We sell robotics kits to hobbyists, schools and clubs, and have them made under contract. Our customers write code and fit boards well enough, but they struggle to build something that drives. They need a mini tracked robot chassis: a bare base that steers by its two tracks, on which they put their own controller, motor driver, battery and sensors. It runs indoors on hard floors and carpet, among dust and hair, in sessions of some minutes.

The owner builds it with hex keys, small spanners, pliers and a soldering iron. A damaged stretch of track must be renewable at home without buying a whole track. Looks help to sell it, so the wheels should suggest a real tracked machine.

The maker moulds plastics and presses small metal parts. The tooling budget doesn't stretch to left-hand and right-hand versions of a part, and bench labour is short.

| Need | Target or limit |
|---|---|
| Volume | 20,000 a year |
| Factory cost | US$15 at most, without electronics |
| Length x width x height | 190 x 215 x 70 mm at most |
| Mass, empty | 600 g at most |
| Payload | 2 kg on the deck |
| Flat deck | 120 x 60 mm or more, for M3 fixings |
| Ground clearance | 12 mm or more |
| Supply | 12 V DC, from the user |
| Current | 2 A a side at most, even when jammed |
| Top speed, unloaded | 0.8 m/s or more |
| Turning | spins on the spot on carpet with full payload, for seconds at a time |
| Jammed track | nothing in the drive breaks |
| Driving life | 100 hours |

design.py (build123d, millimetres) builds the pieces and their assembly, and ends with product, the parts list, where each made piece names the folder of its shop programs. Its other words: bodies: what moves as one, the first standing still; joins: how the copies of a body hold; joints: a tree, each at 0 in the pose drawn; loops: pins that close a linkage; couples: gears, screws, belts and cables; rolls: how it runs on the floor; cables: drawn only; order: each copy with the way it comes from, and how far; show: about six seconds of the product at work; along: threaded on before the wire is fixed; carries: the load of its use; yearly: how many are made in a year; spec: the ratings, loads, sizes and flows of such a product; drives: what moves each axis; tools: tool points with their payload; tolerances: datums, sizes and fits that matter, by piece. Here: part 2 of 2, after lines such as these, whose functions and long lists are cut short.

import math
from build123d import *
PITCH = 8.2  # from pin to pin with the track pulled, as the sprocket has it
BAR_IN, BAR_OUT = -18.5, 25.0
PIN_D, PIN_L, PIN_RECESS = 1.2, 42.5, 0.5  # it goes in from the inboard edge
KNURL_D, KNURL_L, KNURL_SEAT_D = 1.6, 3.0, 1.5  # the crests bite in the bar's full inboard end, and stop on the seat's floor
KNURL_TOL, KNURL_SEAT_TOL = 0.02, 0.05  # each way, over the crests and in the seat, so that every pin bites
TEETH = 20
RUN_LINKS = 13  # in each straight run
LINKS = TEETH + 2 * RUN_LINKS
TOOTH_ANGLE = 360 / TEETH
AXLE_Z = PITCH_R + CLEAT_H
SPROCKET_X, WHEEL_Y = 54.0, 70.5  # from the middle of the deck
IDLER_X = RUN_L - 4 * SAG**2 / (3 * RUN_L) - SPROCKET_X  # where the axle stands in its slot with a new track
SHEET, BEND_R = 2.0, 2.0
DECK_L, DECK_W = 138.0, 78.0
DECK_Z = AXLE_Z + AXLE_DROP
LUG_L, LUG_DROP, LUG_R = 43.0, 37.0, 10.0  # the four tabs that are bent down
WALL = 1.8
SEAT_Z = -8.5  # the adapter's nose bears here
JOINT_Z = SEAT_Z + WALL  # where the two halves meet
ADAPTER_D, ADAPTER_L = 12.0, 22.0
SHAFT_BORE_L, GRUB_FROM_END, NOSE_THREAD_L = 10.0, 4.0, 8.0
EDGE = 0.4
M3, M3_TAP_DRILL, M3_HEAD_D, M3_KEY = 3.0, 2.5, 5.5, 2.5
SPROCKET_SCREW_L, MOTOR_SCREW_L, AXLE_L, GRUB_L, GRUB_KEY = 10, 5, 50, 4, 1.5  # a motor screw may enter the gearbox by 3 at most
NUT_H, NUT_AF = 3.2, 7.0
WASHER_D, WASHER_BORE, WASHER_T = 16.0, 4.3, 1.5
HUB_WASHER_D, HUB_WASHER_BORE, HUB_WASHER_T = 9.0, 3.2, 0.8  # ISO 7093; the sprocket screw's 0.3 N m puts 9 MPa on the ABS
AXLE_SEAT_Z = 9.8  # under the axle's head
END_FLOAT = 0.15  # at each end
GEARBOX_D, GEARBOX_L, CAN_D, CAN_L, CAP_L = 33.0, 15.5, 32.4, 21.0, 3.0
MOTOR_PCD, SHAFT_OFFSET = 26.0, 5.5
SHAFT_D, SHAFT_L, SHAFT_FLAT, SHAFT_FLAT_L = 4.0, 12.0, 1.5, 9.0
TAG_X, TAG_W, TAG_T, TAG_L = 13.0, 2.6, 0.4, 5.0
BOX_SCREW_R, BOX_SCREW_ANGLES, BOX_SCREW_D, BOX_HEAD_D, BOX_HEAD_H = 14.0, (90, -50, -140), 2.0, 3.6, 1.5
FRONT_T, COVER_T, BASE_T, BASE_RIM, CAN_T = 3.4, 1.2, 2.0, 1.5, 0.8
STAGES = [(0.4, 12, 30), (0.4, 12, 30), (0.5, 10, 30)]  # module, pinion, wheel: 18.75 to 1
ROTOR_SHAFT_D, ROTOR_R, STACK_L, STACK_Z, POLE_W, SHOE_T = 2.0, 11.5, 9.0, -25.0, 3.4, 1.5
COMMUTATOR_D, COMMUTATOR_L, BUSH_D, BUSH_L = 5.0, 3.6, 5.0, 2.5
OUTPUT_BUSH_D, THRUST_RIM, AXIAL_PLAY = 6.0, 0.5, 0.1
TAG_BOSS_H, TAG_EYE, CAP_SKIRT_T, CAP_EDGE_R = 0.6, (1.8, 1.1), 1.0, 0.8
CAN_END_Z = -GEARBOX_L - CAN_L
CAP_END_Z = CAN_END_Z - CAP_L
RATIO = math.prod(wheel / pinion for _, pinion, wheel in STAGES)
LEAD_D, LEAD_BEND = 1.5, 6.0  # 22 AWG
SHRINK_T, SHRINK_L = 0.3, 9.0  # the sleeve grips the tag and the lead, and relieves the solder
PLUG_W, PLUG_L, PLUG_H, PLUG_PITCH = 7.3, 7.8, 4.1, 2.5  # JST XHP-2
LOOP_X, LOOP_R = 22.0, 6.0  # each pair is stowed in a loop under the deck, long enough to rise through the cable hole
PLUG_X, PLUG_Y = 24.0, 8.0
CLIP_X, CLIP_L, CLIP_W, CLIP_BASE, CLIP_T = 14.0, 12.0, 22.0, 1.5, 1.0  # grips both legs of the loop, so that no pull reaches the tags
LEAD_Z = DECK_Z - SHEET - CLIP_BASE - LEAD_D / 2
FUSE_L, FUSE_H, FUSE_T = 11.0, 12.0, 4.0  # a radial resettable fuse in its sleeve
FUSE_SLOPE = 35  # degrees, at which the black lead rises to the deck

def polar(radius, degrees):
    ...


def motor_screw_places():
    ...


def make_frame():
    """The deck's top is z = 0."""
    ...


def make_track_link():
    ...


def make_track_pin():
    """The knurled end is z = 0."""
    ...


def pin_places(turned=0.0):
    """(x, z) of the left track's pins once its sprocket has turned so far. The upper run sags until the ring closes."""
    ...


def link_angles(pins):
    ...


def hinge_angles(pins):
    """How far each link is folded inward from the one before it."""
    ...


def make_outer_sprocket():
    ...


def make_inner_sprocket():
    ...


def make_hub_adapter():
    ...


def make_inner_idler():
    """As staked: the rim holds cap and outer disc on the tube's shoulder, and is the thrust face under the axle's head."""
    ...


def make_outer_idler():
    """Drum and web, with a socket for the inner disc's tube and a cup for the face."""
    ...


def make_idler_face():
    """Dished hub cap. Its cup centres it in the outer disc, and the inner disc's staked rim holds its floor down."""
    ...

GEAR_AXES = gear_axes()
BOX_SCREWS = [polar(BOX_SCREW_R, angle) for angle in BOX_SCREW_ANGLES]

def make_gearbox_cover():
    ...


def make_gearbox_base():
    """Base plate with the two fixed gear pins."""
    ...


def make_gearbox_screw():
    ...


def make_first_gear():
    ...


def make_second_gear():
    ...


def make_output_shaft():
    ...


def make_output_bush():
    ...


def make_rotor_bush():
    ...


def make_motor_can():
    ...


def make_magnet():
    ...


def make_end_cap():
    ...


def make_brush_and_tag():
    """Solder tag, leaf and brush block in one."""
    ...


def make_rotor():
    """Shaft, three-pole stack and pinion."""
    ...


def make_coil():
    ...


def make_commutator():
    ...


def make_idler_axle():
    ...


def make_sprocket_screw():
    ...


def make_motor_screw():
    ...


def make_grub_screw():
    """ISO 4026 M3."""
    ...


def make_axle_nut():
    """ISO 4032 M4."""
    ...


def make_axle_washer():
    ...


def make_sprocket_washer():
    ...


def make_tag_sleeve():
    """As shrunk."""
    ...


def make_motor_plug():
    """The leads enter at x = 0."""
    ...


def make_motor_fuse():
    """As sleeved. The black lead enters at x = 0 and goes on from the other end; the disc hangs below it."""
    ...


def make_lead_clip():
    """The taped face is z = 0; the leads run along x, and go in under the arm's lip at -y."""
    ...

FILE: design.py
# ================================================================ places: the left side, and the right as the same turned half round
SIDES = {"left": Rot(0, 0, 0), "right": Rot(0, 0, 180)}


def across(x, y, z=AXLE_Z):
    """A place on the left side whose z points outboard."""
    return Pos(x, y, z) * Rot(-90, 0, 0)


def both(*places):
    return [side * place for side in SIDES.values() for place in places]


PINS = pin_places()
LINK_PLACES = [Pos(x, WHEEL_Y, z) * Rot(0, -angle, 0) for (x, z), angle in zip(PINS, link_angles(PINS))]
FOLDS = hinge_angles(PINS)
PIN_PLACES = [across(x, WHEEL_Y + BAR_IN + PIN_RECESS, z) for x, z in PINS]
MOTOR = across(SHAFT_OFFSET - SPROCKET_X, DECK_W / 2 - SHEET)
SPROCKET = across(-SPROCKET_X, WHEEL_Y)
ADAPTER = SPROCKET * Pos(0, 0, SEAT_Z)
IDLER = across(IDLER_X, WHEEL_Y)
PLUG = Pos(-PLUG_X, -PLUG_Y, LEAD_Z) * Rot(0, 0, 180)
LOOP = Pos(LOOP_X, -PLUG_Y - LOOP_R, LEAD_Z)
CLIP = Pos(-CLIP_X, -PLUG_Y - LOOP_R, DECK_Z - SHEET)
# The fuse sits in the black lead, once that has turned from its tag toward the deck
FUSE_Y = -PLUG_Y - 2 * LOOP_R - PLUG_PITCH / 2
FUSE_RUN = DECK_W / 2 - SHEET + CAP_END_Z - TAG_BOSS_H - SHRINK_L - FUSE_Y
FUSE = Pos(SHAFT_OFFSET - SPROCKET_X - TAG_X, FUSE_Y, AXLE_Z) * Rot(0, -FUSE_SLOPE, 0) * Pos(FUSE_RUN, 0, 0)

if __name__ == "__main__":
    link, pin, nut, washer = make_track_link(), make_track_pin(), make_axle_nut(), make_axle_washer()
    copies = lambda piece, *places: [place * piece for place in both(*places)]
    assembly = Compound(children=[
        Pos(0, 0, DECK_Z) * make_frame(),  # Frame-1
        *copies(make_gearbox_cover(), MOTOR),  # Gearbox cover
        *copies(make_gearbox_base(), MOTOR),  # Gearbox base
        *copies(make_gearbox_screw(), *[MOTOR * Pos(x, y, -BOX_HEAD_H - EDGE) for x, y in BOX_SCREWS]),  # Gearbox screw
        *copies(make_first_gear(), MOTOR * Pos(*GEAR_AXES[1])),  # First gear
        *copies(make_second_gear(), MOTOR * Pos(*GEAR_AXES[2])),  # Second gear
        *copies(make_output_shaft(), MOTOR * Pos(*GEAR_AXES[3])),  # Output shaft
        *copies(make_output_bush(), MOTOR * Pos(*GEAR_AXES[3], -FRONT_T - AXIAL_PLAY)),  # Output bush
        *copies(make_motor_can(), MOTOR),  # Motor can
        *copies(make_magnet(), MOTOR * Pos(0, 0, STACK_Z)),  # Magnet
        *copies(make_end_cap(), MOTOR),  # End cap
        *copies(make_brush_and_tag(), MOTOR, MOTOR * Rot(0, 0, 180)),  # Brush and tag
        *copies(make_rotor_bush(), MOTOR * Pos(0, 0, -GEARBOX_L - CAN_T), MOTOR * Pos(0, 0, CAN_END_Z - BUSH_L)),  # Rotor bush
        *copies(make_rotor(), MOTOR),  # Rotor
        *copies(make_coil(), *[MOTOR * Pos(0, 0, STACK_Z) * Rot(0, 0, angle) for angle in (0, 120, 240)]),  # Coil
        *copies(make_commutator(), MOTOR * Pos(0, 0, CAN_END_Z + AXIAL_PLAY)),  # Commutator
        *copies(make_motor_screw(), *[MOTOR * Pos(x, y, SHEET) for x, y in motor_screw_places()]),  # Motor screw
        *copies(make_tag_sleeve(), *[MOTOR * Pos(x, 0, CAP_END_Z - TAG_BOSS_H) for x in (TAG_X, -TAG_X)]),  # Tag sleeve
        *copies(make_motor_plug(), PLUG),  # Motor plug
        *copies(make_motor_fuse(), FUSE),  # Motor fuse
        *copies(make_lead_clip(), CLIP),  # Lead clip
        *copies(make_hub_adapter(), ADAPTER),  # Hub adapter
        *copies(make_grub_screw(), ADAPTER * Pos(SHAFT_FLAT + GRUB_L, 0, GRUB_FROM_END - ADAPTER_L) * Rot(0, 90, 0)),  # Grub screw
        *copies(make_inner_sprocket(), SPROCKET),  # Inner sprocket
        *copies(make_outer_sprocket(), SPROCKET),  # Outer sprocket
        *copies(make_sprocket_washer(), SPROCKET * Pos(0, 0, JOINT_Z + WALL)),  # Sprocket washer
        *copies(make_sprocket_screw(), SPROCKET * Pos(0, 0, JOINT_Z + WALL + HUB_WASHER_T)),  # Sprocket screw
        *copies(make_inner_idler(), IDLER),  # Inner idler
        *copies(make_outer_idler(), IDLER),  # Outer idler
        *copies(make_idler_face(), IDLER),  # Idler face
        *copies(make_idler_axle(), IDLER * Pos(0, 0, AXLE_SEAT_Z + END_FLOAT)),  # Idler axle
        *copies(washer, across(IDLER_X, DECK_W / 2), across(IDLER_X, DECK_W / 2 - SHEET - WASHER_T)),  # Axle washer
        *copies(nut, across(IDLER_X, DECK_W / 2 + WASHER_T), across(IDLER_X, DECK_W / 2 - SHEET - WASHER_T - NUT_H)),  # Axle nut
        *copies(link, *LINK_PLACES),  # Track link
        *copies(pin, *PIN_PLACES),  # Track pin
    ])

GEARMOTOR = f"33GB-520 gearmotor 12 V 350 rpm, spur gearbox {RATIO:g}:1"
BLUE_GREY = "#565c7c plastic"
unit = lambda finish, material, grams, **more: {"bought": GEARMOTOR, "finish": finish, "material": material, "grams": grams, **more}
pieces = {
    "Frame": {"folder": "frame", "material": "aluminium 5052-H32", "finish": "#38383c anodised"},
    "Track link": {"folder": "track_link", "material": "acetal (POM)", "finish": "black plastic"},
    "Track pin": {"folder": "track_pin", "material": "stainless steel 304", "finish": "stainless steel"},
    "Outer sprocket": {"folder": "outer_sprocket", "material": "ABS", "finish": BLUE_GREY},
    "Inner sprocket": {"folder": "inner_sprocket", "material": "ABS", "finish": BLUE_GREY},
    "Hub adapter": {"folder": "hub_adapter", "material": "aluminium 6061-T6", "finish": "aluminium"},
    "Inner idler": {"folder": "inner_idler", "material": "ABS", "finish": "black plastic", "set": True},
    "Outer idler": {"folder": "outer_idler", "material": "ABS", "finish": "black plastic"},
    "Idler face": {"folder": "idler_face", "material": "ABS", "finish": BLUE_GREY},
    "Gearbox cover": unit("zinc", "zinc", 24, threads=[{"male": False, "d": M3, "pitch": 0.5, "from": [x, y, 0], "to": [x, y, -FRONT_T]} for x, y in motor_screw_places()]),
    "Gearbox base": unit("zinc", "zinc", 10),
    "Gearbox screw": unit("brass", "steel", 0.4),
    "First gear": unit("white plastic", "acetal (POM)", 0.4),
    "Second gear": unit("steel", "steel", 2.5),
    "Output shaft": unit("steel", "steel", 6.5),
    "Output bush": unit("bronze", "sintered bronze", 0.6),
    "Motor can": unit("zinc steel", "steel", 16),
    "Magnet": unit("dark grey plastic", "ferrite", 17),
    "End cap": unit("black plastic", "PA6", 3),
    "Brush and tag": unit("brass", "brass", 0.2),
    "Rotor bush": unit("bronze", "sintered bronze", 0.3),
    "Rotor": unit("steel", "steel", 12),
    "Coil": unit("copper", "copper", 1.8),
    "Commutator": unit("copper", "copper", 0.4),
    # the three kinds of M3 screw carry a dry locking patch, which their standard names leave out
    "Motor screw": {"bought": f"ISO4762 M3x{MOTOR_SCREW_L}", "finish": "zinc steel"},
    "Grub screw": {"bought": f"ISO4026 M3x{GRUB_L}", "finish": "blackened steel"},
    "Sprocket screw": {"bought": f"ISO4762 M3x{SPROCKET_SCREW_L}", "finish": "zinc steel"},
    "Sprocket washer": {"bought": "large washer ISO 7093, 3.2 x 9 x 0.8", "finish": "zinc steel", "material": "steel", "grams": 0.35},
    "Idler axle": {"bought": f"ISO4762 M4x{AXLE_L}", "finish": "blackened steel"},
    # The outer nut is set to the wheel's float and thread-locked on the bench, so that it is the axle's shoulder;
    # the axle is then tightened by its head into the inner nut. Its setting along the slot is drawn as fixed
    "Axle nut": {"bought": "ISO4032 M4"},
    "Axle washer": {"bought": "mudguard washer 4.3 x 16 x 1.5", "finish": "zinc steel", "material": "steel", "grams": 2.2},
    "Tag sleeve": {"bought": f"heat-shrink sleeve 3/1 x {SHRINK_L:g}", "finish": "yellow rubber", "material": "rubber", "grams": 0.05},
    "Motor plug": {"bought": "JST XHP-2 plug, 2 ways, 3 A", "finish": "white plastic", "material": "PA6", "grams": 0.3},
    "Motor fuse": {"bought": "radial resettable fuse, 0.55 A hold, 1.1 A trip, 30 V or more, with heat-shrink sleeve", "finish": "yellow rubber", "material": "rubber", "grams": 0.7},
    "Lead clip": {"bought": f"self-adhesive flat cable clip {CLIP_W:g} x {CLIP_L:g}", "finish": "black plastic", "material": "PA6", "grams": 0.7},
}


# Each track is a closed chain of links that runs round without end, pushed by the teeth, and turns its idler by friction.
SEATED = {"left": 0, "right": LINKS - TEETH // 2}
FORWARD = {"left": -1, "right": 1}  # the way each track runs round for forward travel
FOLD_OUT, FOLD_IN = 10, 55  # how far a free hinge folds before its links meet
LIFT_OFF = 35
VOLTS, FREE_RPM, FREE_A = 12, 350, 0.1
RATED_A, STALL_A, GEAR_EFFICIENCY = 0.55, 1.5, 0.73  # estimates for this size of motor, and for three spur stages
NM_PER_A = GEAR_EFFICIENCY * VOLTS * (1 - FREE_A / STALL_A) / (FREE_RPM * math.pi / 30)  # at the sprocket
RATED_NM, STALL_NM = (round(NM_PER_A * (amperes - FREE_A), 2) for amperes in (RATED_A, STALL_A))

# Supply: 12 V DC, 3 A at most, from the user's battery, switch, 3 A wiring fuse and dual H-bridge on the deck; the chassis has only the motors' own fuses.
# It runs from 6 V, but needs the 12 V to spin on carpet with its full payload: 0.21 N m and 1.0 A a side, for seconds at a time.
# Each motor has a resettable fuse in its black lead, which holds 0.55 A and trips at 1.1 A, so that a stalled motor is cut off.
# Left motor: 0.1 A free, 0.55 A rated, 1.5 A stalled; an orange and a black 22 AWG lead from its tags, the black one by way of Motor fuse-1, through Lead clip-1 to Motor plug-1, for bridge A.
# Right motor: the same, by way of Motor fuse-2, through Lead clip-2 to Motor plug-2, for bridge B.
# In use the plug's leg of each loop is taken out of the clip, and rises through the deck's cable hole, whose edges are tumbled.
# There is no brake, encoder, sensor, stop button or fan.
cables = []
bodies, joints, joins, loops, couples, drives = {"frame": ["Frame-1"]}, [], [], [], [], []
idler_steps, drive_steps, track_steps = [], [], []
for number, (side, turn) in enumerate(SIDES.items()):
    one = lambda name: f"{name}-{number + 1}"
    some = lambda name, count: [f"{name}-{number * count + k + 1}" for k in range(count)]
    spot = lambda place, *at: [round(v, 4) for v in (turn * place * Pos(*at or (0, 0, 0))).position]
    heading = lambda place, *way: [round(b - a, 4) for a, b in zip(spot(place), spot(place, *way))]
    put = lambda names, way, travel, **more: {"put": names if isinstance(names, list) else [names], "from": way, "travel": travel, **more}
    hinge = lambda name, on, moves, at, axis=(0, 1, 0), **more: {"name": name, "type": "hinge", "on": on, "moves": moves, "at": at, "axis": axis, **more}
    outboard, inboard = heading(MOTOR, 0, 0, 1), heading(MOTOR, 0, 0, -1)

    # gearmotor, sprocket and idler
    sprocket, idler, rotor, first, second = (f"{side} {name}" for name in ("sprocket", "idler", "rotor", "first gear", "second gear"))
    bodies[sprocket] = [one(n) for n in ("Output shaft", "Hub adapter", "Grub screw", "Inner sprocket", "Outer sprocket", "Sprocket washer", "Sprocket screw")]
    bodies[idler] = [one(n) for n in ("Inner idler", "Outer idler", "Idler face")]
    bodies[rotor] = [one("Rotor"), one("Commutator"), *some("Coil", 3)]
    bodies[first], bodies[second] = [one("First gear")], [one("Second gear")]
    joints += [hinge(sprocket, "frame", sprocket, spot(MOTOR, *GEAR_AXES[3], 0)), hinge(idler, "frame", idler, spot(IDLER))]
    joints += [hinge(body, "frame", body, spot(MOTOR, *axis, -GEARBOX_L / 2)) for body, axis in zip((rotor, first, second), GEAR_AXES)]
    train = [(sprocket, "Output shaft"), (second, "Second gear"), (first, "First gear"), (rotor, "Rotor")]
    couples += [{"follows": fast, "drive": slow, "ratio": -wheel / pinion, "between": [one(small), one(large)]}
                for (slow, large), (fast, small), (_, pinion, wheel) in zip(train, train[1:], STAGES[::-1])]
    drives += [{"joint": sprocket, "by": [one("Motor can"), one("Rotor")], "rated": RATED_NM, "peak": STALL_NM, "speed": FREE_RPM * 6}]
    joins += [[one("Inner idler"), one("Idler face"), "stake"]]  # the outer disc is clamped between them
    joins += [[sleeve, tag, "press"] for sleeve, tag in zip(some("Tag sleeve", 2), some("Brush and tag", 2))]  # shrunk on with heat
    joins += [[one("Lead clip"), "Frame-1", "glue"]]  # by its own tape

    # track: each link carries its own pin, and the link behind swings on it
    links, pins, seated = some("Track link", LINKS), some("Track pin", LINKS), SEATED[side]
    chain = [f"{side} link {k + 1}" for k in range(LINKS)]
    bodies |= {name: [link, pin] for name, link, pin in zip(chain, links, pins)}
    joins += [[pin, link, "press"] for pin, link in zip(pins, links)]
    lift = [-LIFT_OFF, TOOTH_ANGLE / 2 if side == "left" else 0]
    joints += [hinge(f"{side} track", sprocket, chain[seated], spot(LINK_PLACES[seated]), inboard, range=lift, limp=True)]
    for k in ((seated + j) % LINKS for j in range(1, LINKS)):
        reach = [round(-FOLD_OUT - FOLDS[k], 1), round(FOLD_IN - FOLDS[k], 1)]
        joints += [hinge(f"{side} hinge {k + 1}", chain[k - 1], chain[k], spot(LINK_PLACES[k]), inboard, range=reach, limp=True)]
    loops += [{"between": [chain[seated - 1], chain[seated]], "at": spot(LINK_PLACES[seated]), "axis": inboard}]

    # leads: soldered to the tags, up under the deck, through the clip, round their loop and back, and crimped in the plug
    along, back, down = heading(LOOP, 1, 0, 0), heading(LOOP, -1, 0, 0), [0, 0, -1]
    for way, colour, slope in ((1, "#e8501e rubber", 90), (-1, "black rubber", FUSE_SLOPE)):
        tag, bend_r = MOTOR * Pos(way * TAG_X, 0, CAP_END_Z), LOOP_R - way * PLUG_PITCH / 2
        sleeve_z, (run, rise) = -TAG_BOSS_H - SHRINK_L, polar(1, slope)
        tag_x, tag_y, tag_z = tag.position - LOOP.position
        turn_r = tag_y + sleeve_z + bend_r
        through = [(spot(tag, 0, 0, -TAG_L), inboard), (spot(tag, 0, 0, sleeve_z), inboard),
                   (spot(LOOP, tag_x + turn_r * run, -bend_r, tag_z + turn_r * rise), heading(LOOP, run, 0, rise)),
                   (spot(LOOP, tag_x - tag_z * run / rise + LEAD_BEND, -bend_r, 0), along),
                   (spot(LOOP, -LOOP_X - CLIP_X, -bend_r, 0), along), (spot(LOOP, 0, -bend_r, 0), along), (spot(LOOP, bend_r, 0, 0), outboard),
                   (spot(LOOP, 0, bend_r, 0), back), (spot(LOOP, -LOOP_X - CLIP_X, bend_r, 0), back), (spot(PLUG, 0, way * PLUG_PITCH / 2, 0), back)]
        # the black lead is cut for its fuse
        legs = [through] if way > 0 else [through[:3], [(spot(FUSE, FUSE_L, 0, 0), heading(FUSE, 1, 0, 0)), *through[3:]]]
        cables += [{"d": LEAD_D, "finish": colour, "through": [["frame", *point] for point in leg]} for leg in legs]

    motor = [one(n) for n in ("Gearbox cover", "Gearbox base", "First gear", "Second gear", "Output shaft", "Output bush",
                              "Motor can", "Magnet", "End cap", "Rotor", "Commutator")]
    motor += some("Gearbox screw", 3) + some("Brush and tag", 2) + some("Rotor bush", 2) + some("Coil", 3)
    washers, nuts = some("Axle washer", 2), some("Axle nut", 2)
    idler_steps += [
        {"group": idler, "steps": [{"put": [one("Inner idler")]}, put(one("Outer idler"), outboard, 8), put(one("Idler face"), outboard, 8),
                                   put(one("Idler axle"), outboard, 60), put(nuts[0], inboard, 15), put(washers[0], inboard, 12)]},
        put("@" + idler, outboard, 12), put(washers[1], inboard, 10), put(nuts[1], inboard, 8)]
    drive_steps += [
        {"group": f"{side} motor", "steps": [{"put": motor}, put(some("Tag sleeve", 2), inboard, SHRINK_L)]},
        {"put": [f"@{side} motor"], "path": [heading(MOTOR, 0, 0, -SHAFT_L - 2), [0, 0, -LUG_DROP]]}, put(some("Motor screw", 3), outboard, 10),
        put(one("Lead clip"), down, 30), put(one("Motor fuse"), down, 30), put(one("Motor plug"), down, 30),
        put(one("Hub adapter"), outboard, 12), put(one("Grub screw"), heading(ADAPTER, 1, 0, 0), 6),
        put(one("Inner sprocket"), outboard, 10), put(one("Outer sprocket"), outboard, 8),
        {"group": f"{side} hub screw", "steps": [{"put": [one("Sprocket screw")]}, put(one("Sprocket washer"), inboard, SPROCKET_SCREW_L)]},
        put(f"@{side} hub screw", outboard, 30)]
    start = 2 * RUN_LINKS + 3
    band = [{"put": [links[start]]}]
    for k in ((start + j) % LINKS for j in range(1, LINKS)):
        closing = {"aside": {links[start]: heading(LINK_PLACES[start], 0, 0, -12)}} if k == start - 1 else {}
        band += [put(links[k], heading(LINK_PLACES[k], 0, 0, -1), 8, **closing), put(pins[k], inboard, PIN_L + 2)]
    track_steps += [{"group": f"{side} band", "steps": band}, {"put": [f"@{side} band"], "in_place": "wound"}, put(pins[start], inboard, PIN_L + 2)]

# both idlers go on before the motors, which would stand in front of their inner nuts
order = [{"put": ["Frame-1"]}, *idler_steps, *drive_steps, *track_steps]


def track_pose(side, angle):
    """The joints of one side once its sprocket has turned so far forward."""
    turned, seated = FORWARD[side] * angle, SEATED[side]
    pins = pin_places(turned)
    folds, tilt = hinge_angles(pins), link_angles(pins)[seated] - link_angles(PINS)[seated] - turned
    pose = {f"{side} hinge {k + 1}": folds[k] - FOLDS[k] for k in range(LINKS) if k != seated}
    return {f"{side} sprocket": angle, f"{side} idler": angle, f"{side} track": (tilt + 180) % 360 - 180, **pose}


def drive_show(legs, seconds):
    """Runs the two sprockets from each (left, right) pair of angles to the next, half a tooth at a time."""
    stride, stations = TOOTH_ANGLE / 2, []
    for (left0, right0), (left1, right1) in zip(legs, legs[1:]):
        count = round(max(abs(left1 - left0), abs(right1 - right0)) / stride)
        stations += [(left0 + (left1 - left0) * k / count, right0 + (right1 - right0) * k / count) for k in range(1, count + 1)]
    steps, now = [], {}
    for left, right in stations:
        pose = {**track_pose("left", left), **track_pose("right", right), "roll": (left + right) / 2 * PITCH / TOOTH_ANGLE}
        move = {name: round(value, 2) for name, value in pose.items() if round(value, 2) != now.get(name, 0)}
        steps += [{"move": move, "seconds": round(seconds / len(stations), 3), "steady": True}]
        now |= move
    return steps


product = {
    "name": "Mini tracked robot chassis",
    "yearly": 20000,
    "pieces": pieces,
    "bodies": bodies,
    "joins": joins,
    "joints": joints,
    "loops": loops,
    "couples": couples,
    "drives": drives,
    "cables": cables,
    "rolls": {"along": [1, 0, 0], "wheels": []},
    "order": order,
    "tolerances": {
        "Track link": {"features": [{"at": [0, BAR_IN + PIN_RECESS + KNURL_L / 2, KNURL_SEAT_D / 2], "size": [-KNURL_SEAT_TOL, KNURL_SEAT_TOL]}]},
        "Track pin": {"features": [{"at": [KNURL_D / 2, 0, KNURL_L / 2], "size": [-KNURL_TOL, KNURL_TOL]}]},
    },
    "show": drive_show([(0, 0), (180, 180), (90, 90), (0, 180), (180, 0), (90, 90), (0, 0)], 6),
    "tools": [{"on": "Frame-1", "at": [0, 0, DECK_Z], "payload_kg": 2}],
    "carries": [{"on": ["Frame-1"], "newtons": 20}],
    "spec": {"size": [163, 193, 60], "grams": 500, "volts": VOLTS,
             "loads": [{"joint": f"{side} sprocket", "newton_metres": STALL_NM} for side in SIDES]},
}
